Laboratories that clean up water, food or clinical samples by solid phase extraction need a bench vacuum manifold with 24 ports. A pump draws samples and solvents down through disposable cartridges, either to waste or into collection tubes. One operator runs the whole batch. They watch every outlet drip, set each port by hand from shut to full flow, and expect the setting to stay put. They must also read the vacuum, trim it, shut off the pump and let air back in without moving or twisting the hose.

Parts that touch samples come off for soaking. The chamber is washed by hand. Waste must not reach the vacuum reading or the air inlet. One unit serves all the listed tube sizes.

This is a mid-priced instrument: cost matters, but less than a lost batch. The maker is a plastics shop that machines and moulds small parts and buys in glassware. It can't pay for a mould as long as the product, and it assembles by hand.

| Target or limit | Value |
|---|---|
| Volume | 1,000 a year |
| Cartridges | Luer slip tips, ISO 80369-7; bodies to 18 mm side by side |
| Tubes, 24 at once | 10 x 75, 12 x 75, 13 x 100, 16 x 100 mm |
| Outlet inside tube | 5 mm or more |
| Vacuum below room pressure | 68 kPa working, 80 kPa proof |
| Liquids | water, methanol, ethanol, acetonitrile; 5 to 40 °C |
| Passage through an open port | area of a 1 mm hole or more |
| Passage to the pump | area of a 3 mm hole or more |
| Torque to shut a port | 150 N mm at most |
| Pump hose | 6 to 8 mm bore |
| Size without cartridges | 360 long, 200 deep, 240 mm high |
| Mass | 7 kg at most |
| Lifting the top, vented | under 15 N |
| Top set down on the bench | outlets 50 mm or more clear |

## Design

**What the vacuum asks for**

I size the chamber for the working 68 kPa, and proof it at 80. Over the middle of the rim, air pushes the lid down with 0.068 x 289 x 87 = 1,710 N. That presses the gasket on the 15 mm rim at 1,710 / (752 x 15) = 0.15 MPa, over twice the 0.068 it must seal, so no latch is needed. The same pressure bends the lid's deck and the chamber's long walls, and those two cases set the heavy sections.

**Twenty-four ports in two rows**

Cartridges of 18 mm need some finger room, so the pitch is 22 mm. One row of 24 would be over 500 mm long, against a limit of 360. Four rows of six would be short, but about 30 mm wider. With the vacuum fitting in front, that comes to about 215 mm deep, over the limit of 200. It would also hide the inner tubes and widen the deck's span from 87 to about 117 mm, so that it sags more. Two rows of 12, 36 mm apart, show every tube from the front or back. They also leave a lane for the rack's posts.

**A glass chamber under a plastic lid**

The operator must see in, and acetonitrile attacks clear acrylic. I choose a pressed soda-lime basin, 304 x 102 x 171 mm, with 15 mm walls. The maker can't pay for so long a mould, so glassworks must be asked whether they have one that serves. Taken alone as a beam fixed at its ends, a long wall sees 0.068 x 274² / (2 x 15²) = 11 MPa. The floor helps to carry it, and I estimate about 6.4 MPa. Annealed glass is usually held to about 7 MPa under lasting load. Round the same room, a 12 mm wall would save about 1 kg, but see 6.4 x (15 / 12)² = 10 MPa. A 16 mm wall would add about 0.4 kg and break the mass limit. At 15 mm the stress is still close to what the glass may bear, so it must be worked out in full, with the valve's hole in the wall, before basins are ordered.

The lid and base are polypropylene (PP), which stands the solvents. A moulded lid would need a tool as long as the product, so both are milled from inch plate and share one outline. The deck is 12.7 mm thick. As a strip over 87 mm it sees 0.068 x 87² x 6 / (8 x 12.7²) = 2.4 MPa, or about 4 where the port recesses leave 12.6 mm of each 22, and the bores for the rack's posts 12.

A 5 mm closed-cell foam gasket lies on the ground rim. I reckon on 1.5 mm of squeeze, or 30%, to be tested under full vacuum. Its edge is tucked into a groove in the skirt. The skirt has 1 mm of play round the glass and a 2.5 mm chamfer to find it.

**A port that can be trimmed**

A quarter-turn plug is quick, but a 1 mm hole in a 6 mm plug goes from shut to fully open in about 19°. That is too coarse for setting drips. A screw stem, M7 x 0.75, spreads the opening over a turn.

The cartridge wedges in the stem's socket. Liquid leaves the stem by a cross hole, passes a 60° cone on a PTFE seat, and runs through the port body into a removable needle. The seat is a cup, and its wall grips the stem 0.1 mm tight above the cross hole. This is to keep sample out of the thread and hold the setting. As PTFE creeps, both must be tested after long use. The grip lasts 2.3 mm of lift, or three turns.

The port body's square keys it in the lid against the stem's torque. An O-ring round its plug seals it in a reamed hole, and a nut below draws it down. A plug pressed into the hole would seal too, but the body could then not come out for soaking. At 24,000 a year, bodies, nuts and stems are injection moulded. The O-ring's groove is turned afterwards, so that no parting line crosses it. Seats are turned from PTFE rod. Needles are stainless tube swaged into turned hubs.

**One rack for four tubes**

A rack for each tube size would mean several sets to store. Instead, two grooved posts carry loose shelves between snap-on clips. The lower shelf has dimples and two working heights: 75 mm tubes use the upper one and 100 mm tubes the lower. Three guide shelves have holes of 16.8, 13.5 and 10.5 mm, and the user removes those that are too small. A handle above the tubes' mouths lifts the rack level. Above it, the posts' chamfered tops enter two bored bosses under the lid and line it up. Plates are milled from sheet, posts turned and clips moulded.

**Pump, gauge and air through one hole**

One turned PP block is clamped through a 21 mm hole in the front wall, between soft silicone seals. Turning the whole fitting to shut off the pump would twist the hose. Here the block and barb stand still, and a PVDF ring screws onto a 90° cone between two cross holes. Two O-rings seal it and hold its setting. A collar stops it after 1.5 turns.

An LDPE siphon draws air and waste from 2 mm above the floor. Gauge and bleed valve share a separate gallery that opens about 28 mm above the floor, so waste being drawn off doesn't pass them. The gauge, O-rings and post screws are bought.

**Setting the lid down**

Four acetal legs reach 85 mm below the lid's underside. The needles hang 17.3 mm below it, which leaves 67.7 mm for a hand.

**Building it**

Port bodies get their O-rings and go into the lid, and their nuts are tightened. Then seats and stems go in. Gasket, legs and needles follow. The basin gets its film, cut out round the valve's seal, and is set in the base. The valve is built up with its gauge and bleed on the bench, clamped through the glass, and given its siphon from inside. The rack is built up from its base, clip by clip. Then the rack is lowered in, the lid goes on, and the unit is proof-tested behind a shield.

**Check against the brief**

- Volume: each process suits 1,000 units a year. Unit cost: not costed.
- Cartridges: met. The socket is a 6% cone with a 4.29 mm mouth, 8 mm deep, and the pitch is 22 mm.
- Tubes: met, all four sizes, 24 at once.
- Outlet inside tube: depth met, 7.3 mm at the least under vacuum (10 x 75). Vented, the foam lifts the lid by up to 1.5 mm and leaves 5.8. Needle tubes 1 mm shorter would leave 4.8, just short. Centring is to be tested. If the glass alone lined up the lid, with every play stacked one way, a needle would be about 3.5 mm off the axis of a 10 mm tube, and it touches the rim at 3.4. The 12 x 75 tube would be as close. Pressed glass varies too much for closer fits, so the rack's posts line up the lid before the needles meet the tubes. For a 10 mm tube that leaves 0.24 mm in the lid, 0.14 in the shelves and 0.4 in the tube's own hole, or 0.8 in all. The needle meets a 12 x 75 tube sooner, while the posts are still finding their bores, at 2.1 + 0.14 + 1.3 = 3.5 mm against 4.4. Those sums are for a lid set down square. If it is twisted, the end needles, 121 mm from the middle, stray 121 / 77 = 1.57 times as far as the bores. That makes (0.24 + 0.14) x 1.57 + 0.4 = 1.0 mm for a 10 mm tube, but up to (2.1 + 0.14) x 1.57 + 1.3 = 4.8 mm for a 12 x 75, whose rim a needle may then touch. So the posts must grow by 1 mm, which cuts that to (1.1 + 0.14) x 1.57 + 1.3 = 3.2 mm and still leaves 1.5 mm above them. The test must include 12 x 75 tubes in the end places, with the lid set down twisted. Any lean of the posts comes on top.
- Vacuum: the lid sees about 4 MPa, against about 30 at PP's yield, but its creep at 40 °C is still to be worked out. The glass is to have its stress measured at 68 kPa, as a short proof test doesn't show that it bears a lasting load, and then to be tested at proof.
- Liquids and temperature: materials chosen to suit; soak test to be done.
- Port passage: met. The narrowest place is the needle's 1.2 mm bore, 1.13 mm² against 0.79.
- Pump passage: met. Two 2.5 mm openings give 9.8 mm² against 7.1.
- Port torque: estimated at 90 N mm, to be tested.
- Hose: barb crests of 7.5 to 9 mm suit 6 to 8 mm bore; push-on force to be tested.
- Size: met, 328 x 185 x 215 mm, barb included.
- Mass: met, about 6.8 kg, of which the glass is 2.1 litres x 2.5 = 5.25 kg. The first basins are to be weighed, as walls 0.5 mm too thick would add 0.16 kg and use up nearly all that is left.
- Lifting the lid: met, about 6 N from 0.6 kg.
- Outlets off the bench: met, 67.7 mm.
- Soaking: met. Stems and needles come off, and port bodies come out of the lid with their seats once their nuts are undone. Their O-rings can be refitted.
- Waste kept from gauge and air inlet: not shown. A pool over 28 mm deep would flood their gallery, and splashes may reach it. A fill mark and a splash guard must be settled first.

Some weak spots stay open. Scratched glass must be retired. As a scratch can be missed, a clear polyester safety film, 0.2 mm thick, is stuck round the basin between base and lid to hold its pieces. Whether it does is to be tested by breaking one under vacuum behind a shield. Soaking the port bodies means undoing 24 nuts. The gauge stands too near the glass to unscrew in place, so the valve has to come out first. Clips may take a slight set at first use. Stems have no upper stop, because they must come out for cleaning, so the user must be told to stay within three turns. A hard knock on the gauge loads a pipe thread in plastic, whose strength must be worked out before release; it may need a metal insert.

The model that follows leaves out the film, as it is so thin.

design.py (build123d, millimetres) builds the pieces and their assembly, and ends with product, the parts list, where each made piece names the folder of its shop programs. Its other words: bodies: what moves as one, the first standing still; joins: how the copies of a body hold; joints: a tree, each at 0 in the pose drawn; after: joints that move first; holds_by: the pair that keeps a setting, or hand, or load; loose: taken away before the rest moves; stops: copies that meet at the end of a range; order: each copy with the way it comes from, and how far; show: about six seconds of the product at work; comes_out: pulls right out; prop: only held or worked on; yearly: how many are made in a year; spec: the ratings, loads, sizes and flows of such a product; fills: oil, gas, sand, potting or vacuum in a vessel, not drawn; tolerances: datums, sizes and fits that matter, by piece. Part 1 of 2:

FILE: design.py
"""Vacuum manifold for solid phase extraction, with 24 screw valves."""
from math import cos, radians, sin, tan

from build123d import *


# Ports, and sizes that many pieces share
PITCH, PER_ROW, ROW_GAP = 22, 12, 36
PORTS = [((i - (PER_ROW - 1) / 2) * PITCH, y) for y in (-ROW_GAP / 2, ROW_GAP / 2) for i in range(PER_ROW)]
DRAFT = 0.5
EDGE = 0.5  # chamfer on turned and moulded ends
RELIEF_W = 1.6  # groove at the end of a turned thread
PRESS = 0.1  # interference between plastic pieces, on the diameter
GRIP_BAND = (-0.045, 0.045)  # tolerance of the moulded diameters that have this interference

# Luer 6% cones, ISO 80369-7
LUER_TAPER, LUER_TIP, LUER_MOUTH, LUER_L = 0.06, 3.96, 4.29, 8
LUER_SEAT = 5.8  # a cone goes about this far in, until it wedges

# Basin
BASIN_L, BASIN_W, BASIN_H, BASIN_R = 304, 102, 171, 12  # at the rim
GLASS_WALL, GLASS_FLOOR = 15, 11
ROOM_R, FOOT_R, ARRIS = 7, 5, 1  # upright inside corners; edges of the floor; edges of rim and hole
VALVE_H = 38
WALL_HOLE = 21

# Base and lid share one outline, with an ear at each corner
SLAB_L, SLAB_W, SLAB_ROUND = 328, 123, 1.5
EAR_W, EAR_OUT, EAR_RUN, EAR_R, EAR_BLEND = 10, 7.5, 6, 5, 8
BASE_T = 23
BASE_FLOOR = 5
TRAY_L, TRAY_W, TRAY_R = BASIN_L, BASIN_W, 3.5  # the draft of the glass gives the play
LID_T = 25.4
SKIRT_H, SKIRT_LEAD = 12.7, 2.5  # the pocket over the rim, and the chamfer that finds the glass
SKIRT_L, SKIRT_W, SKIRT_R = BASIN_L + 2, BASIN_W + 2, BASIN_R + 1
GASKET_W, GASKET_T, GASKET_SQUEEZE, CHANNEL_H = 16, 5, 1.5, 2
END_TUCK, SIDE_TUCK = 1.2, 2  # its edge is tucked this far into a groove in the skirt
GASKET_SIZE = (SKIRT_L + 2 * END_TUCK, SKIRT_W + 2 * SIDE_TUCK, SKIRT_R + END_TUCK)
PORT_HOLE, PORT_LEAD = 8.6, 0.3  # reamed, with a chamfer that leads the O-ring in
BOSS_D, BOSS_H, BOSS_BORE, BOSS_LEAD, BOSS_DEPTH = 18, 3, 10, 2, 13.5  # two bosses under the deck take the tops of the rack's posts
LEG_X, LEG_Y, LEG_D, LEG_L = 158, 55.5, 7, 85
LEGS = [(x, y) for x in (-LEG_X, LEG_X) for y in (-LEG_Y, LEG_Y)]
LEG_THREAD, LEG_PITCH, LEG_STUD, LEG_TAP, LEG_DRILL = 5, 0.8, 21.2, 22.4, 23.6  # M5
SOCKET_D, SOCKET_H = 7.2, 9  # takes the side load off the thread

# Port valve: heights from the top of the lid
BARREL_D, BARREL_H = 13, 14
KEY_AF, KEY_R, KEY_H = 9.2, 2.4, 4  # a square under the shoulder takes the stem's torque into the lid
RECESS_AF, RECESS_R, RECESS_H = KEY_AF + 0.2, KEY_R + 0.1, KEY_H + 0.3
PLUG_D, PLUG_END = PORT_HOLE - 0.2, -9  # under the square, a plug whose O-ring seals the lid's hole
PORT_ORING, PORT_CORD, PORT_GROOVE, PORT_ORING_Z = 7, 1, 1.3, -6.5
SHANK_D, SHANK_PITCH, SHANK_L, SHANK_PLAIN, PORT_BORE = 8, 1, 18, 10.5, 2.2  # M8 x 1
WAIST_D, WAIST_Z = 1.9, -14  # where the two core pins meet
NUT_AF, NUT_H = 12, 5
SEAT_D, SEAT_Z, SEAT_H, SEAT_LEAD = 5.9, -2.5, 8, 0.3  # a cup that passes the crests of the stem's thread
SEAT_FLOOR, SEAT_ANGLE = 1.7, 60
SLEEVE_D = 4.2  # the cup's wall grips the stem above its side hole: it keeps the thread dry, and holds the setting
STEM_THREAD, STEM_PITCH, STEM_THREAD_Z, BARREL_THREAD_Z = 7, 0.75, 5.8, 5  # M7 x 0.75
HEAD_D, HEAD_H, NECK_D, STEM_TOP = 10, 7, 6, 24.5
TIP_D, TIP_FLAT, TIP_TOP, STEM_LAND_Z = 3.4, 1.4, 2.2, 2.9
STEM_BORE, SIDE_HOLE, SIDE_HOLE_Z = 1.5, 1, 1.3
HUB_D, HUB_L, HUB_KNURL, HUB_NOSE_D, HUB_NOSE_L = 6, 12, 4, 3, 2
NEEDLE_D, NEEDLE_WALL, NEEDLE_L, NEEDLE_GRIP = 1.6, 0.2, 13, 2.5
NEEDLE_BORE = NEEDLE_D - 2 * NEEDLE_WALL
HUB_DRILL, HUB_SWAGED, SWAGED_NOSE_D = 1.7, 1.55, 2.9  # the hub's nose is swaged until it bites into the tube

# Rack
RACK_L, RACK_W, RACK_T, RACK_R = 258, 58, 9.5, 6
NOTCH_W, NOTCH_DEPTH = 50, 30  # passes the wall nut and the siphon
SHELF_L, SHELF_W, SHELF_T, SHELF_R = 269.5, 68.5, 7.94, 8  # the glass centres them roughly; the posts then line up the lid
BAY_W, BAY_DEPTH, BAY_R = 36, 9.7, 5  # in the dimple shelf: clears the wall nut at the low level
GUIDE_T, GUIDE_HOLES = 3.175, (16.8, 13.5, 10.5)  # for tubes of 16, 12 to 13 and 10; shelves with smaller holes are taken off the stack
HANDLE_W = 16
POST_X, POST_D, POST_L, POST_LEAD, POST_HOLE = 77, 9.525, 160, 1.5, 9.8  # the chamfered tops line up the lid
POSTS = [(-POST_X, 0), (POST_X, 0)]
POST_THREAD, POST_PITCH, POST_TAP, POST_DRILL = 4, 0.7, 12.5, 14.5  # M4
SCREW_L, SCREW_HEAD, SCREW_KEY, SCREW_HOLE, SCREW_SUNK = 20, 8.96, 2.5, 4.5, 0.5  # ISO 10642, from below
CLIP_D, CLIP_T, CLIP_GAP, CLIP_MOUTH = 13.5, 4, 6.9, 9  # the gap between its jaws spreads over the floor of the post's groove
DIMPLE_LEVEL, GUIDE_LEVEL = 51.5, 94.5  # undersides, from the foot of the posts
LOW_LEVEL, HANDLE_LEVEL = 25.5, 134.5  # the dimple shelf under 100 mm tubes; the handle, above the tubes' mouths
LEVELS = [(LOW_LEVEL, SHELF_T), (DIMPLE_LEVEL, SHELF_T), (GUIDE_LEVEL, len(GUIDE_HOLES) * GUIDE_T), (HANDLE_LEVEL, SHELF_T)]
GROOVE_D, GROOVE_W, SHELF_PLAY = 7.5, 4.8, 0.15  # a groove under and over each level, with room for the clip to ride up on thick sheet
GROOVE_ZS = [z for level, thickness in LEVELS for z in (level - CLIP_T, level + thickness + SHELF_PLAY)]
TUBE_D, TUBE_L, TUBE_WALL, ELUATE_H = 10, 75, 0.8, 30
LEAD_IN, DIMPLE_D, DIMPLE_DEPTH = 0.6, 10.5, 6
POINT = 118  # drill point

# Vacuum valve: lengths outward from the face that bears on the wall seal. Block and barb stand still; the ring screws onto a cone between two cross holes
BLOCK_D, BLOCK_L = 31, 28
WALL_THREAD, WALL_PITCH, WALL_SHANK, WALL_THREAD_L = 20, 1.5, 27, 9.5  # M20 x 1.5
SEAL_T, SEAL_SQUEEZE, WALL_NUT_H = 3, 0.5, 6.5  # soft seals, which a hand-tight nut squeezes
AIR_BORE, WASTE_OFF, GALLERY_OFF = 5, -2, 5.1  # two bores from the basin: one for air and waste, and a dry gallery for gauge and bleed
CROSS_HOLE, INLET_Z, OUTLET_Z, HOSE_BORE = 2.5, 35, 39, 4
CONE_D, CONE_Z, THROAT_D, THROAT_W = 14, 36.5, 10, 3.15  # 90 degree cone
ORING_CORD, ORING_GROOVE, GLAND_DEPTH, GLAND_PLAY = 1.5, 2, 1.3, 0.2
REAR_ORING, REAR_ORING_Z, REAR_LAND_END = 13, 31.5, 33.5
FRONT_ORING, FRONT_ORING_Z, FRONT_LAND_END = 10, 42.3, 44
RING_D, RING_Z, RING_END = 22, 28.5, 50
RING_THREAD, RING_PITCH, RING_TRAVEL = 12, 1, 1.5  # M12 x 1
COLLAR_D, COLLAR_L, COLLAR_THREAD, FINE_PITCH = 16, 5.5, 10, 0.75  # the ring's open stop; M10 x 0.75
BARBS, BARB_L, BARB_STEP = (7.5, 8, 9, 9), 3.5, 1.2  # crests from the tip, for hose of 6 to 8 bore
PIPE_D, PIPE_PITCH, PIPE_DRILL = 9.73, 0.907, 8.8  # R1/8 in Rp1/8 (ISO 7-1), taped
PIPE_TAPER, PIPE_GAUGE = 1 / 16, 4  # the male thread has its full size this far from its end
BRANCH_Z, BRANCH_TAP, BRANCH_DRILL = 20, 8.4, 9.8  # ports for gauge and bleed
SIPHON_D, SIPHON_WALL, SIPHON_R, SIPHON_GAP = 6, 1, 12, 2
SIPHON_SEAT, SIPHON_GRIP, SIPHON_OUT = 5.8, 8, 4  # the soft tube is pushed in up to a step; straight before its bend

# Bleed valve: lengths outward from the inner face of its hexagon. The cap screws onto a slender cone between its vents and a cross hole
BLEED_X, BLEED_AF, BLEED_HEX, BLEED_STUD = 17.5, 12.7, 11.5, 8.5
BLEED_THREAD, BLEED_THREAD_END, BLEED_END = 10, 18, 30  # M10 x 0.75
BLEED_BORE, STUD_BORE = 3, 4.5
BLEED_CONE_D, BLEED_CONE_Z, BLEED_ANGLE, BLEED_WAIST = 8, 21, 30, 2.65
BLEED_ORING, BLEED_CORD, BLEED_GROOVE, BLEED_ORING_Z, BLEED_GLAND = 5, 1, 1.3, 28.3, 6.6  # an O-ring rubs in the cap and holds the setting
CAP_D, CAP_Z, CAP_L, VENT_D, VENT_Z, VENTS = 15, 12.5, 20, 2, 7, 4
CAP_TAP, CAP_DRILL, CAP_END = 6, 8.2, 1.8

# Gauge: from the shoulder of its thread
GAUGE_UP, GAUGE_D, GAUGE_DEPTH, GAUGE_BACK, GAUGE_C = 18.5, 41.5, 25, 8, 28.5
GAUGE_AF, GAUGE_STUD, BEZEL_L, DIAL_D, DIAL_DEPTH, DIAL_T, SWEEP = 12, 10, 4, 35, 4, 0.5, 270
DIAL_SCREW_D, DIAL_SCREWS = 3, [(-3.8, -9), (3.8, -9)]
SCALE_R, LUG_D, BEZEL_NOTCH = 12, 3, 4  # the inner scale; the lug that keys the dial; notches at each side of the bezel

# Heights in the product
GASKET_Z = SKIRT_H + CHANNEL_H - GASKET_T  # in the lid
LID_Z = BASE_FLOOR + BASIN_H - GASKET_SQUEEZE - GASKET_Z  # pulled down as under vacuum; vented, the foam lifts it
DECK_Z = LID_Z + LID_T
HUB_Z = DECK_Z - SHANK_L - LUER_L + LUER_SEAT
RACK_Z = BASE_FLOOR + GLASS_FLOOR
POST_Z = RACK_Z + RACK_T
CLIP_ZS = [POST_Z + z for z in GROOVE_ZS[2:]]
DIMPLE_Z, GUIDE_Z, HANDLE_Z = POST_Z + DIMPLE_LEVEL, POST_Z + GUIDE_LEVEL, POST_Z + HANDLE_LEVEL
TUBE_Z = DIMPLE_Z + SHELF_T - DIMPLE_DEPTH + TUBE_D / 2 * (1 / sin(radians(POINT / 2)) - 1)
VALVE_Z = BASE_FLOOR + VALVE_H
SEAL_GAP = SEAL_T - SEAL_SQUEEZE
WALL_Y = -BASIN_W / 2 + (BASIN_H - VALVE_H) * tan(radians(DRAFT))
VALVE_Y = WALL_Y - SEAL_GAP
BRANCH_Y = VALVE_Y - BRANCH_Z
WASTE_AT, GALLERY_AT = [(off * cos(radians(45)),) * 2 for off in (WASTE_OFF, GALLERY_OFF)]  # on the diagonal between gauge and bleed
SIPHON_DROP = VALVE_Z + WASTE_AT[1] - RACK_Z - SIPHON_GAP

UP, DOWN = (Align.CENTER, Align.CENTER, Align.MIN), (Align.CENTER, Align.CENTER, Align.MAX)


def section(*points):
    """Half section of a round piece, from (diameter, z) points."""
    with BuildSketch(Plane.XZ) as half:
        with BuildLine():
            Polyline([(d / 2, z) for d, z in points], close=True)
        make_face()
    return half.sketch.face()


def point_depth(d, angle=POINT):
    return d / 2 / tan(radians(angle / 2))


def drilled(d, depth):
    """A blind hole down from z = 0, with the drill's point."""
    with BuildPart() as hole:
        revolve(section((0, 0), (d, 0), (d, -depth), (0, -depth - point_depth(d))), Axis.Z)
    return hole.part


def groove(d, z, width=RELIEF_W):
    """What a grooving tool takes, down to diameter d, from z upward."""
    return section((d, z), (2 * d, z), (2 * d, z + width), (d, z + width))


def root(d, pitch):
    return d - 1.3 * pitch


def pipe_profile(length):
    """A male taper thread, from its end at z = -length up to z = 0."""
    end = PIPE_D - PIPE_TAPER * PIPE_GAUGE
    return [(end - 2 * EDGE, -length), (end + PIPE_TAPER * EDGE, EDGE - length), (end + PIPE_TAPER * length, 0)]


def slab_outline():
    x, y = SLAB_L / 2, SLAB_W / 2
    ear = [(x - EAR_OUT, y - EAR_W - EAR_RUN), (x, y - EAR_W), (x, y)]
    end = [(u, -v) for u, v in reversed(ear)] + ear
    with BuildSketch() as outline:
        Polygon(*end, *[(-u, -v) for u, v in end], align=None)
        fillet([v for v in outline.vertices() if abs(v.X) > x - 1], EAR_R)
        fillet([v for v in outline.vertices() if abs(v.Y) < y - EAR_W - EAR_RUN + 1], EAR_BLEND)
    return outline.sketch


def gasket_outline():
    with BuildSketch() as outline:
        RectangleRounded(*GASKET_SIZE)
        RectangleRounded(SKIRT_L - 2 * GASKET_W, SKIRT_W - 2 * GASKET_W, ROOM_R, mode=Mode.SUBTRACT)
    return outline.sketch


def rack_outline():
    with BuildSketch() as outline:
        Rectangle(RACK_L, RACK_W)
        with Locations((0, -RACK_W / 2)):
            Rectangle(NOTCH_W, 2 * NOTCH_DEPTH, mode=Mode.SUBTRACT)
        fillet(outline.vertices(), RACK_R)
    return outline.sketch


def make_base():
    with BuildPart() as base:
        extrude(slab_outline(), amount=BASE_T, dir=(0, 0, 1))
        fillet(base.edges().group_by(Axis.Z)[-1], SLAB_ROUND)
        with BuildSketch(Plane.XY.offset(BASE_FLOOR)):
            RectangleRounded(TRAY_L, TRAY_W, TRAY_R)
        extrude(amount=BASE_T, mode=Mode.SUBTRACT)
    return base.part


def glass_form(inset, radius, floor):
    """The outside or the room of the basin, drafted from the rim down to its floor."""
    with BuildPart() as form:
        with BuildSketch(Plane.XY.offset(BASIN_H)):
            RectangleRounded(BASIN_L - 2 * inset, BASIN_W - 2 * inset, radius)
        extrude(amount=floor - BASIN_H, taper=DRAFT)
        fillet(form.edges().group_by(Axis.Z)[0], FOOT_R)
    return form.part


def make_basin(drill=True):
    with BuildPart() as basin:
        add(glass_form(0, BASIN_R, 0))
        add(glass_form(GLASS_WALL, ROOM_R, GLASS_FLOOR), mode=Mode.SUBTRACT)
        chamfer(basin.edges().group_by(Axis.Z)[-1], ARRIS)
        if drill:
            with Locations(Plane((0, WALL_Y, VALVE_H), z_dir=(0, -1, 0)), Plane((0, WALL_Y + GLASS_WALL, VALVE_H), z_dir=(0, 1, 0))):
                CounterSinkHole(WALL_HOLE / 2, WALL_HOLE / 2 + ARRIS, GLASS_WALL, counter_sink_angle=90)
    return basin.part


def make_lid():
    with BuildPart() as lid:
        extrude(slab_outline(), amount=LID_T, dir=(0, 0, 1))
        fillet(lid.edges().group_by(Axis.Z)[-1], SLAB_ROUND)
        with BuildSketch():
            RectangleRounded(SKIRT_L, SKIRT_W, SKIRT_R)
        extrude(amount=SKIRT_H, mode=Mode.SUBTRACT)
        chamfer(lid.faces().sort_by(Axis.Z)[0].inner_wires()[0].edges(), SKIRT_LEAD)
        extrude(Pos(0, 0, GASKET_Z) * gasket_outline(), amount=GASKET_T, dir=(0, 0, 1), mode=Mode.SUBTRACT)
        with Locations((0, 0, SKIRT_H)), Locations(*POSTS):
            Cylinder(BOSS_D / 2, BOSS_H, align=DOWN)
        with Locations(*[Plane((x, y, SKIRT_H - BOSS_H), z_dir=(0, 0, -1)) for x, y in POSTS]):
            CounterSinkHole(BOSS_BORE / 2, BOSS_BORE / 2 + BOSS_LEAD, BOSS_DEPTH, counter_sink_angle=90)
        with Locations((0, 0, LID_T - RECESS_H)), Locations(*PORTS):
            CounterSinkHole(PORT_HOLE / 2, PORT_HOLE / 2 + PORT_LEAD, counter_sink_angle=90)
        with BuildSketch(Plane.XY.offset(LID_T)), Locations(*PORTS):
            RectangleRounded(RECESS_AF, RECESS_AF, RECESS_R)
        extrude(amount=-RECESS_H, mode=Mode.SUBTRACT)
        with Locations(*LEGS):
            Cylinder(SOCKET_D / 2, SOCKET_H, align=UP, mode=Mode.SUBTRACT)
            Cylinder(LEG_THREAD / 2, LEG_TAP, align=UP, mode=Mode.SUBTRACT)
            Cylinder((LEG_THREAD - LEG_PITCH) / 2, LEG_DRILL, align=UP, mode=Mode.SUBTRACT)
    return lid.part


def make_gasket():
    with BuildPart() as gasket:
        extrude(gasket_outline(), amount=GASKET_T, dir=(0, 0, 1))
    return gasket.part


def make_leg():
    with BuildPart() as leg:
        with Locations((0, 0, SOCKET_H)):
            Cylinder(LEG_D / 2, LEG_L + SOCKET_H, align=DOWN)
        Cylinder(LEG_THREAD / 2, LEG_STUD, align=UP)
        ends = leg.edges().group_by(Axis.Z)
        chamfer(ends[0] + ends[-1], EDGE)
        revolve(groove(root(LEG_THREAD, LEG_PITCH), SOCKET_H), Axis.Z, mode=Mode.SUBTRACT)
    return leg.part


def make_port_body(turn=True):
    slope = 2 * tan(radians(DRAFT))
    tip = -SHANK_L - LUER_L
    with BuildPart() as body:
        revolve(section((0, tip), (LUER_TIP, tip), (LUER_TIP + LUER_TAPER * LUER_L, -SHANK_L),  # male Luer
                        (SHANK_D - 2 * EDGE, -SHANK_L), (SHANK_D, EDGE - SHANK_L), (SHANK_D, -SHANK_PLAIN), (PLUG_D, PLUG_END), (PLUG_D, 0),
                        (BARREL_D, 0), (BARREL_D - slope * BARREL_H, BARREL_H), (0, BARREL_H)), Axis.Z)
        rims = body.edges().filter_by(GeomType.CIRCLE)
        fillet([rims.sort_by(Axis.Z)[-1], rims.sort_by(SortBy.RADIUS)[1]], EDGE)  # top of the barrel, root of the Luer
        with BuildSketch():
            RectangleRounded(KEY_AF, KEY_AF, KEY_R)
        extrude(amount=-KEY_H, taper=DRAFT)
        revolve(section((0, BARREL_H), (STEM_THREAD, BARREL_H), (STEM_THREAD, BARREL_THREAD_Z),
                        (SEAT_D + SEAT_LEAD, BARREL_THREAD_Z), (SEAT_D, BARREL_THREAD_Z - 2 * SEAT_LEAD), (SEAT_D, SEAT_Z),
                        (PORT_BORE, SEAT_Z), (WAIST_D, WAIST_Z), (PORT_BORE, tip), (0, tip)), Axis.Z, mode=Mode.SUBTRACT)
        if turn:
            revolve(groove(PORT_ORING, PORT_ORING_Z - PORT_GROOVE / 2, PORT_GROOVE), Axis.Z, mode=Mode.SUBTRACT)
    return body.part


def make_port_nut():
    with BuildPart() as nut:
        with BuildSketch():
            RegularPolygon(NUT_AF / 2, 6, major_radius=False, rotation=30)
        extrude(amount=NUT_H, taper=2 * DRAFT)
        Hole(SHANK_D / 2)
    return nut.part


SEAT_APEX = SEAT_FLOOR - point_depth(PORT_BORE, SEAT_ANGLE)
SLEEVE_PROFILE = [(SLEEVE_D + SEAT_LEAD, SEAT_H), (SLEEVE_D, SEAT_H - SEAT_LEAD),
                  (SLEEVE_D, SEAT_APEX + point_depth(SLEEVE_D, SEAT_ANGLE)), (PORT_BORE, SEAT_FLOOR)]
SEAT_PROFILE = [(SEAT_D + PRESS - 2 * SEAT_LEAD, 0), (SEAT_D + PRESS, 2 * SEAT_LEAD), (SEAT_D + PRESS, SEAT_H)]


def make_port_seat():
    with BuildPart() as seat:
        revolve(section((PORT_BORE, 0), *SEAT_PROFILE, *SLEEVE_PROFILE), Axis.Z)
    return seat.part


def make_port_stem(drill=True):
    tip, cone = [SEAT_Z + SEAT_APEX + point_depth(d, SEAT_ANGLE) for d in (TIP_FLAT, TIP_D)]  # its cone lies in the seat's
    head, socket, floor = STEM_TOP - HEAD_H, STEM_TOP - LUER_L, SIDE_HOLE_Z - 0.7 * SIDE_HOLE
    with BuildPart() as stem:
        with BuildSketch(Plane.XY.offset(head)):
            Circle(HEAD_D / 2)
        extrude(amount=HEAD_H, taper=DRAFT)
        fillet(stem.edges().group_by(Axis.Z)[-1], EDGE)
        revolve(section((0, tip), (TIP_FLAT, tip), (TIP_D, cone), (TIP_D, TIP_TOP), (SLEEVE_D + PRESS, STEM_LAND_Z), (SLEEVE_D + PRESS, STEM_THREAD_Z),
                        (STEM_THREAD - 2 * EDGE, STEM_THREAD_Z), (STEM_THREAD, STEM_THREAD_Z + EDGE), (STEM_THREAD, BARREL_H - EDGE),
                        (NECK_D, BARREL_H), (NECK_D, head - EDGE), (NECK_D + 2 * EDGE, head), (0, head)), Axis.Z)
        revolve(section((0, STEM_TOP), (LUER_MOUTH, STEM_TOP), (LUER_MOUTH - LUER_TAPER * LUER_L, socket),  # female Luer
                        (PORT_BORE, socket - EDGE), (STEM_BORE, floor), (0, floor)), Axis.Z, mode=Mode.SUBTRACT)
        if drill:
            with Locations(Plane.YZ * Pos(0, SIDE_HOLE_Z)):
                Hole(SIDE_HOLE / 2)
    return stem.part


HUB_PROFILE = [(HUB_NOSE_D, -HUB_L), (HUB_NOSE_D, HUB_NOSE_L - HUB_L), (HUB_D, HUB_NOSE_L + (HUB_D - HUB_NOSE_D) / 2 - HUB_L)]


def make_needle_hub(swaged=True):
    floor = LUER_MOUTH - LUER_TAPER * LUER_L
    with BuildPart() as hub:
        revolve(section(*HUB_PROFILE, (HUB_D, 0), (LUER_MOUTH, 0), (floor, -LUER_L),  # female Luer; the knurl is drawn plain
                        (NEEDLE_BORE, -LUER_L - point_depth(floor - NEEDLE_BORE)), (NEEDLE_BORE, -HUB_L)), Axis.Z)
        with Locations((0, 0, -HUB_L)):
            Cylinder((HUB_SWAGED if swaged else HUB_DRILL) / 2, NEEDLE_GRIP, align=UP, mode=Mode.SUBTRACT)
        if swaged:
            revolve(groove(SWAGED_NOSE_D, -HUB_L, HUB_NOSE_L), Axis.Z, mode=Mode.SUBTRACT)
    return hub.part


def make_needle_tube():
    with BuildPart() as tube:
        Cylinder(NEEDLE_D / 2, NEEDLE_L, align=DOWN)
        Hole(NEEDLE_BORE / 2)
    return tube.part


def make_rack_base():
    with BuildPart() as plate:
        extrude(rack_outline(), amount=RACK_T, dir=(0, 0, 1))
        with Locations(*[Plane((x, y, 0), z_dir=(0, 0, -1)) for x, y in POSTS]):
            CounterSinkHole(SCREW_HOLE / 2, SCREW_HEAD / 2 + SCREW_SUNK, counter_sink_angle=90)
    return plate.part


def make_post():
    with BuildPart() as post:
        Cylinder(POST_D / 2, POST_L, align=UP)
        chamfer(post.edges().group_by(Axis.Z)[-1], POST_LEAD)
        Cylinder(POST_THREAD / 2, POST_TAP, align=UP, mode=Mode.SUBTRACT)
        add(drilled(POST_THREAD - POST_PITCH, POST_DRILL), rotation=(180, 0, 0), mode=Mode.SUBTRACT)
        revolve([groove(GROOVE_D, z, GROOVE_W) for z in GROOVE_ZS], Axis.Z, mode=Mode.SUBTRACT)
    return post.part


def make_post_screw():
    with BuildPart() as screw:
        revolve(section((0, 0), (SCREW_HEAD, 0), (POST_THREAD, (POST_THREAD - SCREW_HEAD) / 2), (POST_THREAD, -SCREW_L), (0, -SCREW_L)), Axis.Z)
        with BuildSketch():
            RegularPolygon(SCREW_KEY / 2, 6, major_radius=False)
        extrude(amount=-1.5, mode=Mode.SUBTRACT)
    return screw.part


def dimple_outline():
    with BuildSketch() as outline:
        RectangleRounded(SHELF_L, SHELF_W, SHELF_R)
        with Locations((0, -SHELF_W / 2)):
            RectangleRounded(BAY_W, 2 * BAY_DEPTH, BAY_R, mode=Mode.SUBTRACT)
        fillet([v for v in outline.vertices().group_by(Axis.Y)[0] if abs(v.X) < BAY_W], BAY_R / 2)
    return outline.sketch


def handle_outline():
    return SlotCenterToCenter(2 * POST_X, HANDLE_W)


def shelf_plate(outline, thickness):
    with BuildPart() as plate:
        extrude(outline, amount=thickness, dir=(0, 0, 1))
        with Locations(*POSTS):
            Hole(POST_HOLE / 2)
    return plate.part


def make_guide_shelf(hole=GUIDE_HOLES[-1]):
    plate = shelf_plate(RectangleRounded(SHELF_L, SHELF_W, SHELF_R), GUIDE_T)
    with BuildPart() as shelf:
        add(plate)
        with Locations((0, 0, GUIDE_T)), Locations(*PORTS):
            CounterSinkHole(hole / 2, hole / 2 + LEAD_IN, counter_sink_angle=90)
    return shelf.part


def make_dimple_shelf():
    with BuildPart() as shelf:
        add(shelf_plate(dimple_outline(), SHELF_T))
        with Locations((0, 0, SHELF_T)), Locations(*PORTS):
            add(drilled(DIMPLE_D, DIMPLE_DEPTH - point_depth(DIMPLE_D)), mode=Mode.SUBTRACT)
    return shelf.part


def make_rack_handle():
    return shelf_plate(handle_outline(), SHELF_T)


def make_clip():
    throat = GROOVE_D / 3
    with BuildPart() as clip:
        with BuildSketch():
            Circle(CLIP_D / 2)
            Circle(GROOVE_D / 2, mode=Mode.SUBTRACT)
            jaw = [(0, CLIP_GAP / 2), (throat, CLIP_GAP / 2), (CLIP_D / 2, CLIP_MOUTH / 2)]
            Polygon(*[(x, -y) for x, y in jaw], *reversed(jaw), align=None, mode=Mode.SUBTRACT)
        extrude(amount=CLIP_T, taper=DRAFT)
    return clip.part


def round_bottomed(d, z, top):
    with BuildPart() as form, Locations((0, 0, z + d / 2)):
        Sphere(d / 2, arc_size2=0, align=None)
        Cylinder(d / 2, top - z - d / 2, align=UP)
    return form.part


def make_eluate():
    """The liquid that a tube has collected."""  # a solid, just clear of the glass
    return round_bottomed(TUBE_D - 2 * TUBE_WALL - 0.3, TUBE_WALL, ELUATE_H)


def make_test_tube():
    with BuildPart() as tube:
        add(round_bottomed(TUBE_D, 0, TUBE_L))
        add(round_bottomed(TUBE_D - 2 * TUBE_WALL, TUBE_WALL, TUBE_L), mode=Mode.SUBTRACT)
    return tube.part


REAR_BORE, FRONT_BORE = REAR_ORING + 2 * GLAND_DEPTH, FRONT_ORING + 2 * GLAND_DEPTH
REAR_LAND, FRONT_LAND = REAR_BORE - GLAND_PLAY, FRONT_BORE - GLAND_PLAY
THROAT_Z = CONE_Z + point_depth(CONE_D - FRONT_LAND, 90)
COLLAR_Z = RING_END + RING_TRAVEL
BARB_Z = COLLAR_Z + COLLAR_L
BARB_END = BARB_Z + len(BARBS) * BARB_L
BARB_PROFILE = [p for n, d in enumerate(BARBS) for p in ((d - BARB_STEP, BARB_END - n * BARB_L), (d, BARB_END - (n + 0.65) * BARB_L))]
BLOCK_PROFILE = [(BARBS[-1], BARB_Z), (COLLAR_THREAD, BARB_Z - EDGE), (COLLAR_THREAD, COLLAR_Z), (RING_THREAD - EDGE, COLLAR_Z),
                 (RING_THREAD, COLLAR_Z - EDGE / 2), (RING_THREAD, FRONT_LAND_END), (FRONT_LAND, FRONT_LAND_END), (FRONT_LAND, THROAT_Z),
                 (CONE_D, CONE_Z), (CONE_D, REAR_LAND_END + EDGE), (REAR_LAND, REAR_LAND_END), (REAR_LAND, BLOCK_L),
                 (BLOCK_D - 4, BLOCK_L), (BLOCK_D, BLOCK_L - 2), (BLOCK_D, 0)]
BLOCK_GROOVES = [(root(COLLAR_THREAD, FINE_PITCH), COLLAR_Z, RELIEF_W), (root(RING_THREAD, RING_PITCH), FRONT_LAND_END, RELIEF_W),
                 (FRONT_ORING, FRONT_ORING_Z - ORING_GROOVE / 2, ORING_GROOVE), (THROAT_D, THROAT_Z, THROAT_W),
                 (REAR_ORING, REAR_ORING_Z - ORING_GROOVE / 2, ORING_GROOVE)]
SHANK_PROFILE = [(WALL_THREAD - 2, -WALL_SHANK), (WALL_THREAD, 1 - WALL_SHANK), (WALL_THREAD, 0)]
BRANCHES = [(0, 1, 0), (1, 0, 0)]  # gauge, bleed
CROSSINGS = [(INLET_Z, (1, 1, 0)), (OUTLET_Z, (1, -1, 0))]
BORES = [(WASTE_AT, SIPHON_SEAT, SIPHON_GRIP), (WASTE_AT, AIR_BORE, WALL_SHANK + INLET_Z), (GALLERY_AT, AIR_BORE, WALL_SHANK + BRANCH_Z + 1)]


def make_valve_block():
    with BuildPart() as block:
        revolve(section((0, BARB_END), *BARB_PROFILE, *BLOCK_PROFILE, *reversed(SHANK_PROFILE), (0, -WALL_SHANK)), Axis.Z)
        revolve([groove(*sizes) for sizes in BLOCK_GROOVES], Axis.Z, mode=Mode.SUBTRACT)
        with Locations((0, 0, BARB_END)):
            add(drilled(HOSE_BORE, BARB_END - OUTLET_Z), mode=Mode.SUBTRACT)
        for at, d, depth in BORES:
            with Locations(Plane((*at, -WALL_SHANK), z_dir=(0, 0, -1))):
                add(drilled(d, depth), mode=Mode.SUBTRACT)
        with Locations(*[Plane((0, 0, z), z_dir=way) for z, way in CROSSINGS]):
            Hole(CROSS_HOLE / 2)
        with Locations(*[Plane(Vector(way) * BLOCK_D / 2 + (0, 0, BRANCH_Z), z_dir=way) for way in BRANCHES]):
            Cylinder(PIPE_D / 2, BRANCH_TAP, align=DOWN, mode=Mode.SUBTRACT)
            add(drilled(PIPE_DRILL, BRANCH_DRILL), mode=Mode.SUBTRACT)
    return block.part


RING_THREAD_Z = FRONT_LAND_END + EDGE
GLAND_PROFILE = [(REAR_BORE + 2 * EDGE, RING_Z), (REAR_BORE, RING_Z + 1.5 * EDGE),
                 *[(d, CONE_Z + point_depth(CONE_D - d, 90)) for d in (REAR_BORE, FRONT_BORE)], (FRONT_BORE, RING_THREAD_Z)]


def make_valve_ring():
    with BuildPart() as ring:
        revolve(section((RING_D, RING_Z), *GLAND_PROFILE, (RING_THREAD, RING_THREAD_Z), (RING_THREAD, RING_END), (RING_D, RING_END)), Axis.Z)
        chamfer(ring.edges().filter_by(GeomType.CIRCLE).group_by(SortBy.RADIUS)[-1], EDGE)  # its knurl is drawn plain
    return ring.part


def make_stop_collar():
    with BuildPart() as collar:
        Cylinder(COLLAR_D / 2, COLLAR_L, align=UP)  # its knurl is drawn plain
        chamfer(collar.edges().group_by(Axis.Z)[-1], EDGE)
        Hole(COLLAR_THREAD / 2)
    return collar.part


def make_o_ring(bore, cord=ORING_CORD):
    with BuildPart() as ring:
        Torus((bore + cord) / 2, cord / 2)
    return ring.part


def make_wall_seal():
    with BuildPart() as seal:
        Cylinder(BLOCK_D / 2, SEAL_T, align=UP)
        Hole(WALL_THREAD / 2)
    return seal.part


def make_wall_nut():
    with BuildPart() as nut:
        Cylinder(BLOCK_D / 2, WALL_NUT_H, align=DOWN)  # its knurl is drawn plain
        chamfer(nut.edges().group_by(Axis.Z)[0], EDGE)
        Hole(WALL_THREAD / 2)
    return nut.part


def make_siphon():
    with BuildPart() as siphon:
        with BuildLine(Plane.YZ):
            FilletPolyline((0, SIPHON_GRIP), (0, -SIPHON_OUT - SIPHON_R), (-SIPHON_DROP, -SIPHON_OUT - SIPHON_R), radius=SIPHON_R)
        with BuildSketch(Plane.XY.offset(SIPHON_GRIP)):
            Circle(SIPHON_D / 2)
            Circle(SIPHON_D / 2 - SIPHON_WALL, mode=Mode.SUBTRACT)
        sweep()
    return siphon.part


HEX_CORNERS = BLEED_AF / cos(radians(30))
HEX_CHAMFER = (HEX_CORNERS - BLEED_AF) / 2
BLEED_LAND = BLEED_GLAND - GLAND_PLAY
BLEED_WAIST_Z = BLEED_CONE_Z + point_depth(BLEED_CONE_D - BLEED_LAND, BLEED_ANGLE)
BLEED_HOLE_Z = BLEED_WAIST_Z + BLEED_WAIST / 2
STUD_PROFILE = [*pipe_profile(BLEED_STUD), (BLEED_AF - EDGE, 0), (HEX_CORNERS + EDGE, HEX_CHAMFER + EDGE)]
NOSE_PROFILE = [(BLEED_LAND - EDGE, BLEED_END), (BLEED_LAND, BLEED_END - EDGE), (BLEED_LAND, BLEED_WAIST_Z), (BLEED_CONE_D, BLEED_CONE_Z),
                (BLEED_CONE_D, BLEED_THREAD_END), (BLEED_THREAD - 2 * EDGE, BLEED_THREAD_END), (BLEED_THREAD, BLEED_THREAD_END - EDGE),
                (BLEED_THREAD, BLEED_HEX), (BLEED_AF - EDGE, BLEED_HEX), (HEX_CORNERS + EDGE, BLEED_HEX - HEX_CHAMFER - EDGE)]
BLEED_GROOVES = [(BLEED_ORING, BLEED_ORING_Z - BLEED_GROOVE / 2, BLEED_GROOVE), (BLEED_ORING, BLEED_WAIST_Z, BLEED_WAIST),
                 (root(BLEED_THREAD, FINE_PITCH), BLEED_HEX, BLEED_GROOVE)]


def make_bleed_body():
    with BuildPart() as body:
        with BuildSketch(Plane.XY.offset(-BLEED_STUD)):
            RegularPolygon(BLEED_AF / 2, 6, major_radius=False)
        extrude(amount=BLEED_STUD + BLEED_END)
        revolve(section((STUD_BORE, -BLEED_STUD), *STUD_PROFILE, *reversed(NOSE_PROFILE), (BLEED_BORE, BLEED_END),
                        (BLEED_BORE, BLEED_HEX + point_depth(STUD_BORE - BLEED_BORE)), (STUD_BORE, BLEED_HEX)), Axis.Z, mode=Mode.INTERSECT)
        revolve([groove(*sizes) for sizes in BLEED_GROOVES], Axis.Z, mode=Mode.SUBTRACT)
        with Locations(Plane.XZ * Pos(0, BLEED_HOLE_Z)):
            Hole(VENT_D / 2)
    return body.part


FINE_CORE = round(BLEED_THREAD - FINE_PITCH, 1)
CAP_SEAT = BLEED_CONE_Z - CAP_Z  # its cone lies on the body's
SOCKET_PROFILE = [(BLEED_CONE_D + (CAP_SEAT - CAP_DRILL) / point_depth(1, BLEED_ANGLE), CAP_DRILL),
                  (BLEED_GLAND, CAP_SEAT + point_depth(BLEED_CONE_D - BLEED_GLAND, BLEED_ANGLE)), (BLEED_GLAND, CAP_L - CAP_END)]


def make_bleed_cap():
    with BuildPart() as cap:
        Cylinder(CAP_D / 2, CAP_L, align=UP)
        chamfer(cap.edges().filter_by(GeomType.CIRCLE), EDGE)
        revolve(section((0, 0), (BLEED_THREAD, 0), (BLEED_THREAD, CAP_TAP), (FINE_CORE, CAP_TAP), (FINE_CORE, CAP_DRILL),
                        *SOCKET_PROFILE, (0, CAP_L - CAP_END)), Axis.Z, mode=Mode.SUBTRACT)
        with Locations((0, 0, VENT_Z)), PolarLocations(0, VENTS):
            Cylinder(VENT_D / 2, CAP_D, rotation=(0, 90, 0), align=UP, mode=Mode.SUBTRACT)
    return cap.part


DIAL = Plane((0, GAUGE_BACK - GAUGE_DEPTH + DIAL_DEPTH, GAUGE_C), (1, 0, 0), (0, -1, 0))
CASE_D = GAUGE_D - 1


def make_gauge_stem():
    with BuildPart() as stem:
        Box(GAUGE_AF, GAUGE_AF, GAUGE_C / 2, align=UP)  # spanner flats
        with Locations(DIAL):
            Cylinder(CASE_D / 2, 2 * GAUGE_DEPTH, mode=Mode.SUBTRACT)
        revolve(section((0, -GAUGE_STUD), *pipe_profile(GAUGE_STUD), (0, 0)), Axis.Z)
        Cylinder(1, GAUGE_STUD, align=DOWN, mode=Mode.SUBTRACT)
    return stem.part


def make_gauge_case():
    with BuildPart() as case:
        with BuildSketch(DIAL):
            Circle(CASE_D / 2)
        extrude(amount=DIAL_DEPTH - GAUGE_DEPTH)
        fillet(case.edges().group_by(Axis.Y)[-1], 2)
        with BuildSketch(DIAL):
            Circle(CASE_D / 2)
            Circle(DIAL_D / 2, mode=Mode.SUBTRACT)
            with Locations((DIAL_D / 2, 0)):
                Circle(LUG_D / 2)
        extrude(amount=DIAL_DEPTH - 1)
        with Locations(DIAL), Locations(*DIAL_SCREWS):  # heads of the dial's screws
            Cylinder(DIAL_SCREW_D / 2, 1.2, align=UP)
            with Locations((0, 0, 1.2)):
                Box(DIAL_SCREW_D, 0.5, 0.8, mode=Mode.SUBTRACT)
    return case.part


def make_gauge_bezel():
    with BuildPart() as bezel:
        with BuildSketch(DIAL.offset(DIAL_DEPTH)):
            Circle(GAUGE_D / 2)
        extrude(amount=-BEZEL_L)
        fillet(bezel.edges().group_by(Axis.Y)[0], 1)
        with Locations(DIAL.offset(DIAL_DEPTH - 1)):
            Cylinder(CASE_D / 2, BEZEL_L, align=DOWN, mode=Mode.SUBTRACT)
            Hole(DIAL_D / 2 + 1.5)
        with Locations(DIAL.offset(DIAL_DEPTH)):
            Box(2 * GAUGE_D, BEZEL_NOTCH, EDGE, align=DOWN, mode=Mode.SUBTRACT)
    return bezel.part


def make_gauge_dial():
    with BuildSketch() as arc:
        Circle(SCALE_R + 0.1)
        Circle(SCALE_R - 0.1, mode=Mode.SUBTRACT)
        Rectangle(DIAL_D, DIAL_D, rotation=90 + SWEEP / 2, align=Align.MIN, mode=Mode.SUBTRACT)
    with BuildPart() as dial:
        with BuildSketch(DIAL):
            Circle(DIAL_D / 2)
            with Locations((DIAL_D / 2, 0)):
                Circle(LUG_D / 2, mode=Mode.SUBTRACT)
            add(arc.sketch, mode=Mode.SUBTRACT)
            with PolarLocations(SCALE_R - 0.8, 11, 90 - SWEEP / 2, SWEEP, endpoint=True):
                Rectangle(1.6, 0.25, mode=Mode.SUBTRACT)  # a tick for each tenth of a bar
            with PolarLocations(DIAL_D / 2 - 2.5, 31, 90 - SWEEP / 2, SWEEP, endpoint=True):
                Rectangle(2, 0.25, mode=Mode.SUBTRACT)  # a tick for each inch of mercury
            with PolarLocations(DIAL_D / 2 - 3.2, 7, 90 - SWEEP / 2, SWEEP, endpoint=True):
                Rectangle(3.4, 0.5, mode=Mode.SUBTRACT)
            with Locations(*DIAL_SCREWS):
                Circle(DIAL_SCREW_D / 2, mode=Mode.SUBTRACT)
        extrude(amount=DIAL_T)
    return dial.part


def make_gauge_pointer():
    with BuildPart() as pointer:
        with Locations(DIAL.offset(DIAL_T)):
            Cylinder(0.8, 1, align=UP)
        with BuildSketch(DIAL.offset(DIAL_T + 1)):
            Circle(2.2)
            with Locations(Rot(0, 0, -SWEEP / 2)):
                Polygon((-1.3, -7), (1.3, -7), (0.2, DIAL_D / 2 - 4), (-0.2, DIAL_D / 2 - 4), align=None)
                with Locations((0, -7)):
                    Circle(1.5)
        extrude(amount=0.5)
    return pointer.part

VALVE = Location((0, VALVE_Y, VALVE_Z), (90, 0, 0))
BLEED = Location((BLEED_X, BRANCH_Y, VALVE_Z), (0, 90, 0))
GAUGE = Location((0, BRANCH_Y, VALVE_Z + GAUGE_UP))
NUT_FACE = -GLASS_WALL - 2 * SEAL_GAP

if __name__ == "__main__":
    leg, post, clip, seal = make_leg(), make_post(), make_clip(), make_wall_seal()
    body, nut, seat, stem = make_port_body(), make_port_nut(), make_port_seat(), make_port_stem()
    hub, needle, tube, eluate = make_needle_hub(), make_needle_tube(), make_test_tube(), make_eluate()
    port_ring = make_o_ring(PORT_ORING, PORT_CORD)
    assembly = Compound(children=[
        Location() * make_base(),  # Base-1
        Pos(0, 0, BASE_FLOOR) * make_basin(),  # Basin-1
        Pos(0, 0, LID_Z) * make_lid(),  # Lid-1
        Pos(0, 0, LID_Z + GASKET_Z) * make_gasket(),  # Gasket-1
        *[Pos(x, y, LID_Z) * leg for x, y in LEGS],  # Leg
        *[Pos(x, y, DECK_Z) * body for x, y in PORTS],  # Port body
        *[Pos(x, y, DECK_Z + PORT_ORING_Z) * port_ring for x, y in PORTS],  # Port O-ring
        *[Location((x, y, LID_Z + SKIRT_H), (180, 0, 0)) * nut for x, y in PORTS],  # Port nut
        *[Pos(x, y, DECK_Z + SEAT_Z) * seat for x, y in PORTS],  # Port seat
        *[Pos(x, y, DECK_Z) * stem for x, y in PORTS],  # Port stem
        *[Pos(x, y, HUB_Z) * hub for x, y in PORTS],  # Needle hub
        *[Pos(x, y, HUB_Z - HUB_L + NEEDLE_GRIP) * needle for x, y in PORTS],  # Needle tube
        Pos(0, 0, RACK_Z) * make_rack_base(),  # Rack base-1
        *[Pos(x, y, POST_Z) * post for x, y in POSTS],  # Post
        *[Location((x, y, RACK_Z + SCREW_SUNK), (180, 0, 0)) * make_post_screw() for x, y in POSTS],  # Post screw
        *[Pos(x, y, z) * clip for z in CLIP_ZS for x, y in POSTS],  # Clip
        Pos(0, 0, DIMPLE_Z) * make_dimple_shelf(),  # Dimple shelf-1
        Pos(0, 0, GUIDE_Z) * make_guide_shelf(GUIDE_HOLES[0]),  # Wide guide shelf-1
        Pos(0, 0, GUIDE_Z + GUIDE_T) * make_guide_shelf(GUIDE_HOLES[1]),  # Medium guide shelf-1
        Pos(0, 0, GUIDE_Z + 2 * GUIDE_T) * make_guide_shelf(),  # Guide shelf-1
        Pos(0, 0, HANDLE_Z) * make_rack_handle(),  # Rack handle-1
        *[Pos(x, y, TUBE_Z) * tube for x, y in PORTS],  # Test tube
        *[Pos(x, y, TUBE_Z) * eluate for x, y in PORTS],  # Eluate
        VALVE * make_valve_block(),  # Valve block-1
        VALVE * Pos(0, 0, SEAL_SQUEEZE / 2 - SEAL_T) * seal,  # Wall seal-1
        VALVE * Pos(0, 0, NUT_FACE - SEAL_SQUEEZE / 2) * seal,  # Wall seal-2
        VALVE * Pos(0, 0, NUT_FACE) * make_wall_nut(),  # Wall nut-1
        VALVE * Pos(*WASTE_AT, -WALL_SHANK) * make_siphon(),  # Siphon-1
        VALVE * Pos(0, 0, REAR_ORING_Z) * make_o_ring(REAR_ORING),  # Rear O-ring-1
        VALVE * Pos(0, 0, FRONT_ORING_Z) * make_o_ring(FRONT_ORING),  # Front O-ring-1
        VALVE * make_valve_ring(),  # Valve ring-1
        VALVE * Pos(0, 0, COLLAR_Z) * make_stop_collar(),  # Stop collar-1
        BLEED * make_bleed_body(),  # Bleed body-1
        BLEED * Pos(0, 0, BLEED_ORING_Z) * make_o_ring(BLEED_ORING, BLEED_CORD),  # Bleed O-ring-1
        BLEED * Location((0, 0, CAP_Z), (0, 0, 30)) * make_bleed_cap(),  # Bleed cap-1
        GAUGE * make_gauge_stem(),  # Gauge stem-1
        GAUGE * make_gauge_case(),  # Gauge case-1
        GAUGE * make_gauge_bezel(),  # Gauge bezel-1
        GAUGE * make_gauge_dial(),  # Gauge dial-1
        GAUGE * make_gauge_pointer(),  # Gauge pointer-1
    ])

NUMBERS = range(1, len(PORTS) + 1)
CLIPS = range(1, len(CLIP_ZS) * len(POSTS) + 1)
SHELF_CLIP, SHELF_CLIP_Z = "Clip-7", CLIP_ZS[3] + CLIP_T / 2  # over the guide shelves, on the left post
NATURAL, IVORY = "#e4e6ea plastic", "#e9e4d8 plastic"
GAUGE_UNIT = "vacuum gauge 1.5 inch, 0 to 30 inHg, R1/8 below"
VACUUM = 0.68  # bar below the room
LID_OFF, RACK_OFF, TUBE_OFF, NEEDLE_OFF, CLIP_OFF = 240, 170, 55, 7, 14
VACUUM_OPEN, PORT_OPEN, BLEED_OPEN = 360 * RING_TRAVEL / RING_PITCH, 360, 720  # degrees
OPENED = {"lid": LID_OFF, "rack": RACK_OFF}
GUIDES = ["Wide guide shelf-1", "Medium guide shelf-1", "Guide shelf-1"]
GAUGE_FIXED = ["Gauge stem-1", "Gauge case-1", "Gauge bezel-1", "Gauge dial-1"]


def each(*pieces, numbers=NUMBERS):
    return [f"{piece}-{n}" for piece in pieces for n in numbers]


def thread(male, d, pitch, start, end):
    """Along the piece's z, unless start and end are points."""
    start, end = [p if isinstance(p, tuple) else (0, 0, p) for p in (start, end)]
    return {"male": male, "d": d, "pitch": pitch, "from": start, "to": end}


def made(name, material, finish, *threads, **words):
    entry = {"folder": name.lower().replace(" ", "_"), "material": material, "finish": finish, **words}
    return {name: entry | ({"threads": list(threads)} if threads else {})}


def put(copies, way, travel):
    return {"put": [copies] if isinstance(copies, str) else copies, "from": way, "travel": travel}


ABOVE, BELOW, FRONT, BACK, LEFT, RIGHT = (0, 0, 1), (0, 0, -1), (0, -1, 0), (0, 1, 0), (-1, 0, 0), (1, 0, 0)


def clip_pair(level):
    return put(each("Clip", numbers=(2 * level + 1, 2 * level + 2)), LEFT, CLIP_OFF)


product = {
    "name": "24-port SPE vacuum manifold",
    "yearly": 1000,
    "pieces": {
        **made("Base", "PP", NATURAL),
        **made("Basin", "soda-lime glass", "clear"),  # the safety film stuck round it isn't drawn
        **made("Lid", "PP", NATURAL, *[thread(False, LEG_THREAD, LEG_PITCH, (x, y, SOCKET_H), (x, y, LEG_TAP)) for x, y in LEGS]),
        **made("Gasket", "foam", "white foam"),  # closed-cell polyethylene of 70 kg/m3
        **made("Leg", "acetal (POM)", NATURAL, thread(True, LEG_THREAD, LEG_PITCH, SOCKET_H + RELIEF_W, LEG_STUD)),
        **made("Port body", "PP medical", IVORY, thread(True, SHANK_D, SHANK_PITCH, -SHANK_L, -SHANK_PLAIN),
               thread(False, STEM_THREAD, STEM_PITCH, BARREL_THREAD_Z, BARREL_H)),
        "Port O-ring": {"bought": f"ORING {PORT_ORING}x{PORT_CORD}", "material": "rubber EPDM"},
        **made("Port nut", "PP", NATURAL, thread(False, SHANK_D, SHANK_PITCH, 0, NUT_H)),
        **made("Port seat", "PTFE", "white plastic"),
        **made("Port stem", "PP medical", IVORY, thread(True, STEM_THREAD, STEM_PITCH, STEM_THREAD_Z, BARREL_H)),
        **made("Needle hub", "stainless steel 316", "stainless steel", set=True),
        **made("Needle tube", "stainless steel 316", "stainless steel"),
        **made("Rack base", "PP", NATURAL),
        **made("Post", "PP", NATURAL, thread(False, POST_THREAD, POST_PITCH, 0, POST_TAP)),
        "Post screw": {"bought": f"ISO10642 M{POST_THREAD}x{SCREW_L}", "material": "stainless steel 316", "finish": "stainless steel"},
        **made("Clip", "PP", "#c0392b plastic"),
        **made("Dimple shelf", "PP", NATURAL),
        **made("Wide guide shelf", "PP", NATURAL),
        **made("Medium guide shelf", "PP", NATURAL),
        **made("Guide shelf", "PP", NATURAL),
        **made("Rack handle", "PP", NATURAL),
        **made("Test tube", "borosilicate glass 3.3", "clear"),
        # the user's sample, which is neither bought nor supplied
        "Eluate": {"bought": "sample liquid, 1.5 ml", "material": "water", "finish": "#e8853c plastic", "grams": 1.5, "prop": True},
        **made("Valve block", "PP", NATURAL, thread(True, WALL_THREAD, WALL_PITCH, -WALL_SHANK, WALL_THREAD_L - WALL_SHANK),
               thread(True, RING_THREAD, RING_PITCH, FRONT_LAND_END + RELIEF_W, COLLAR_Z),
               thread(True, COLLAR_THREAD, FINE_PITCH, COLLAR_Z + RELIEF_W, BARB_Z),
               *[thread(False, PIPE_D, PIPE_PITCH, *[(x * r, y * r, BRANCH_Z) for r in (BLOCK_D / 2, BLOCK_D / 2 - BRANCH_TAP)]) for x, y, _ in BRANCHES]),
        **made("Wall seal", "silicone", "white rubber"),  # 40 Shore A
        **made("Wall nut", "PP", NATURAL, thread(False, WALL_THREAD, WALL_PITCH, -WALL_NUT_H, 0)),
        **made("Siphon", "LDPE", NATURAL),
        **made("Valve ring", "PVDF", NATURAL, thread(False, RING_THREAD, RING_PITCH, RING_THREAD_Z, RING_END)),
        **made("Stop collar", "PP", NATURAL, thread(False, COLLAR_THREAD, FINE_PITCH, 0, COLLAR_L)),
        "Rear O-ring": {"bought": f"ORING {REAR_ORING}x{ORING_CORD}", "material": "rubber FFKM"},
        "Front O-ring": {"bought": f"ORING {FRONT_ORING}x{ORING_CORD}", "material": "rubber FFKM"},
        "Bleed O-ring": {"bought": f"ORING {BLEED_ORING}x{BLEED_CORD}", "material": "rubber EPDM"},
        **made("Bleed body", "stainless steel 316", "stainless steel", thread(True, PIPE_D, PIPE_PITCH, -BLEED_STUD, 0),
               thread(True, BLEED_THREAD, FINE_PITCH, BLEED_HEX + BLEED_GROOVE, BLEED_THREAD_END)),
        **made("Bleed cap", "PP", "white plastic", thread(False, BLEED_THREAD, FINE_PITCH, 0, CAP_TAP)),
        "Gauge stem": {"bought": GAUGE_UNIT, "material": "brass", "finish": "brass", "grams": 14, "threads": [thread(True, PIPE_D, PIPE_PITCH, 0, -GAUGE_STUD)]},
        "Gauge case": {"bought": GAUGE_UNIT, "material": "mild steel S235", "finish": "black paint", "grams": 40},
        "Gauge bezel": {"bought": GAUGE_UNIT, "material": "mild steel S235", "finish": "chrome", "grams": 2.6},
        "Gauge dial": {"bought": GAUGE_UNIT, "material": "aluminium", "finish": "white paint", "grams": 1.4},
        "Gauge pointer": {"bought": GAUGE_UNIT, "material": "aluminium", "finish": "black paint", "grams": 0.1},
    },
    "tolerances": {  # the seat in the body, and the stem's land in the seat
        "Port body": {"features": [{"at": (SEAT_D / 2, 0, 0), "size": GRIP_BAND}]},
        "Port seat": {"features": [{"at": ((SEAT_D + PRESS) / 2, 0, SEAT_H / 2), "size": "js8"}]},
        "Port stem": {"features": [{"at": ((SLEEVE_D + PRESS) / 2, 0, (STEM_LAND_Z + STEM_THREAD_Z) / 2), "size": GRIP_BAND}]},
    },
    "bodies": {
        "frame": ["Base-1", "Basin-1"],
        "lid": ["Lid-1", "Gasket-1", *each("Leg", numbers=range(1, 5)), *each("Port body", "Port O-ring", "Port nut", "Port seat"),
                *each("Needle hub", "Needle tube", numbers=NUMBERS[1:])],
        "needle": ["Needle hub-1", "Needle tube-1"],  # all 24 pull off like this one
        # handle and shelves slide off the posts once their clips are pulled
        "rack": ["Rack base-1", "Post-1", "Post-2", "Post screw-1", "Post screw-2", "Dimple shelf-1", *GUIDES, "Rack handle-1",
                 *[name for name in each("Clip", numbers=CLIPS) if name != SHELF_CLIP]],
        "clip": [SHELF_CLIP],  # all 12 snap on and pull off like this one
        **{f"tube {n}": [f"Test tube-{n}", f"Eluate-{n}"] for n in NUMBERS},
        "ring": ["Valve ring-1"],
        "bleed cap": ["Bleed cap-1"],
        "pointer": ["Gauge pointer-1"],
        **{f"stem {n}": [f"Port stem-{n}"] for n in NUMBERS},
    },
    "joins": [
        ["Basin-1", "Base-1", "rests"], ["Gasket-1", "Lid-1", "snap"], ["Gauge bezel-1", "Gauge case-1", "crimp"],
        ["Siphon-1", "Valve block-1", "press"],
        *[[f"Port seat-{n}", f"Port body-{n}", "press"] for n in NUMBERS],
        *[[f"Needle hub-{n}", f"Port body-{n}", "press"] for n in NUMBERS[1:]],  # Luer tapers, wedged by hand
        *[[f"Needle tube-{n}", f"Needle hub-{n}", "crimp"] for n in NUMBERS],
        *[[f"Clip-{n}", f"Post-{2 - n % 2}", "snap"] for n in CLIPS],
    ],
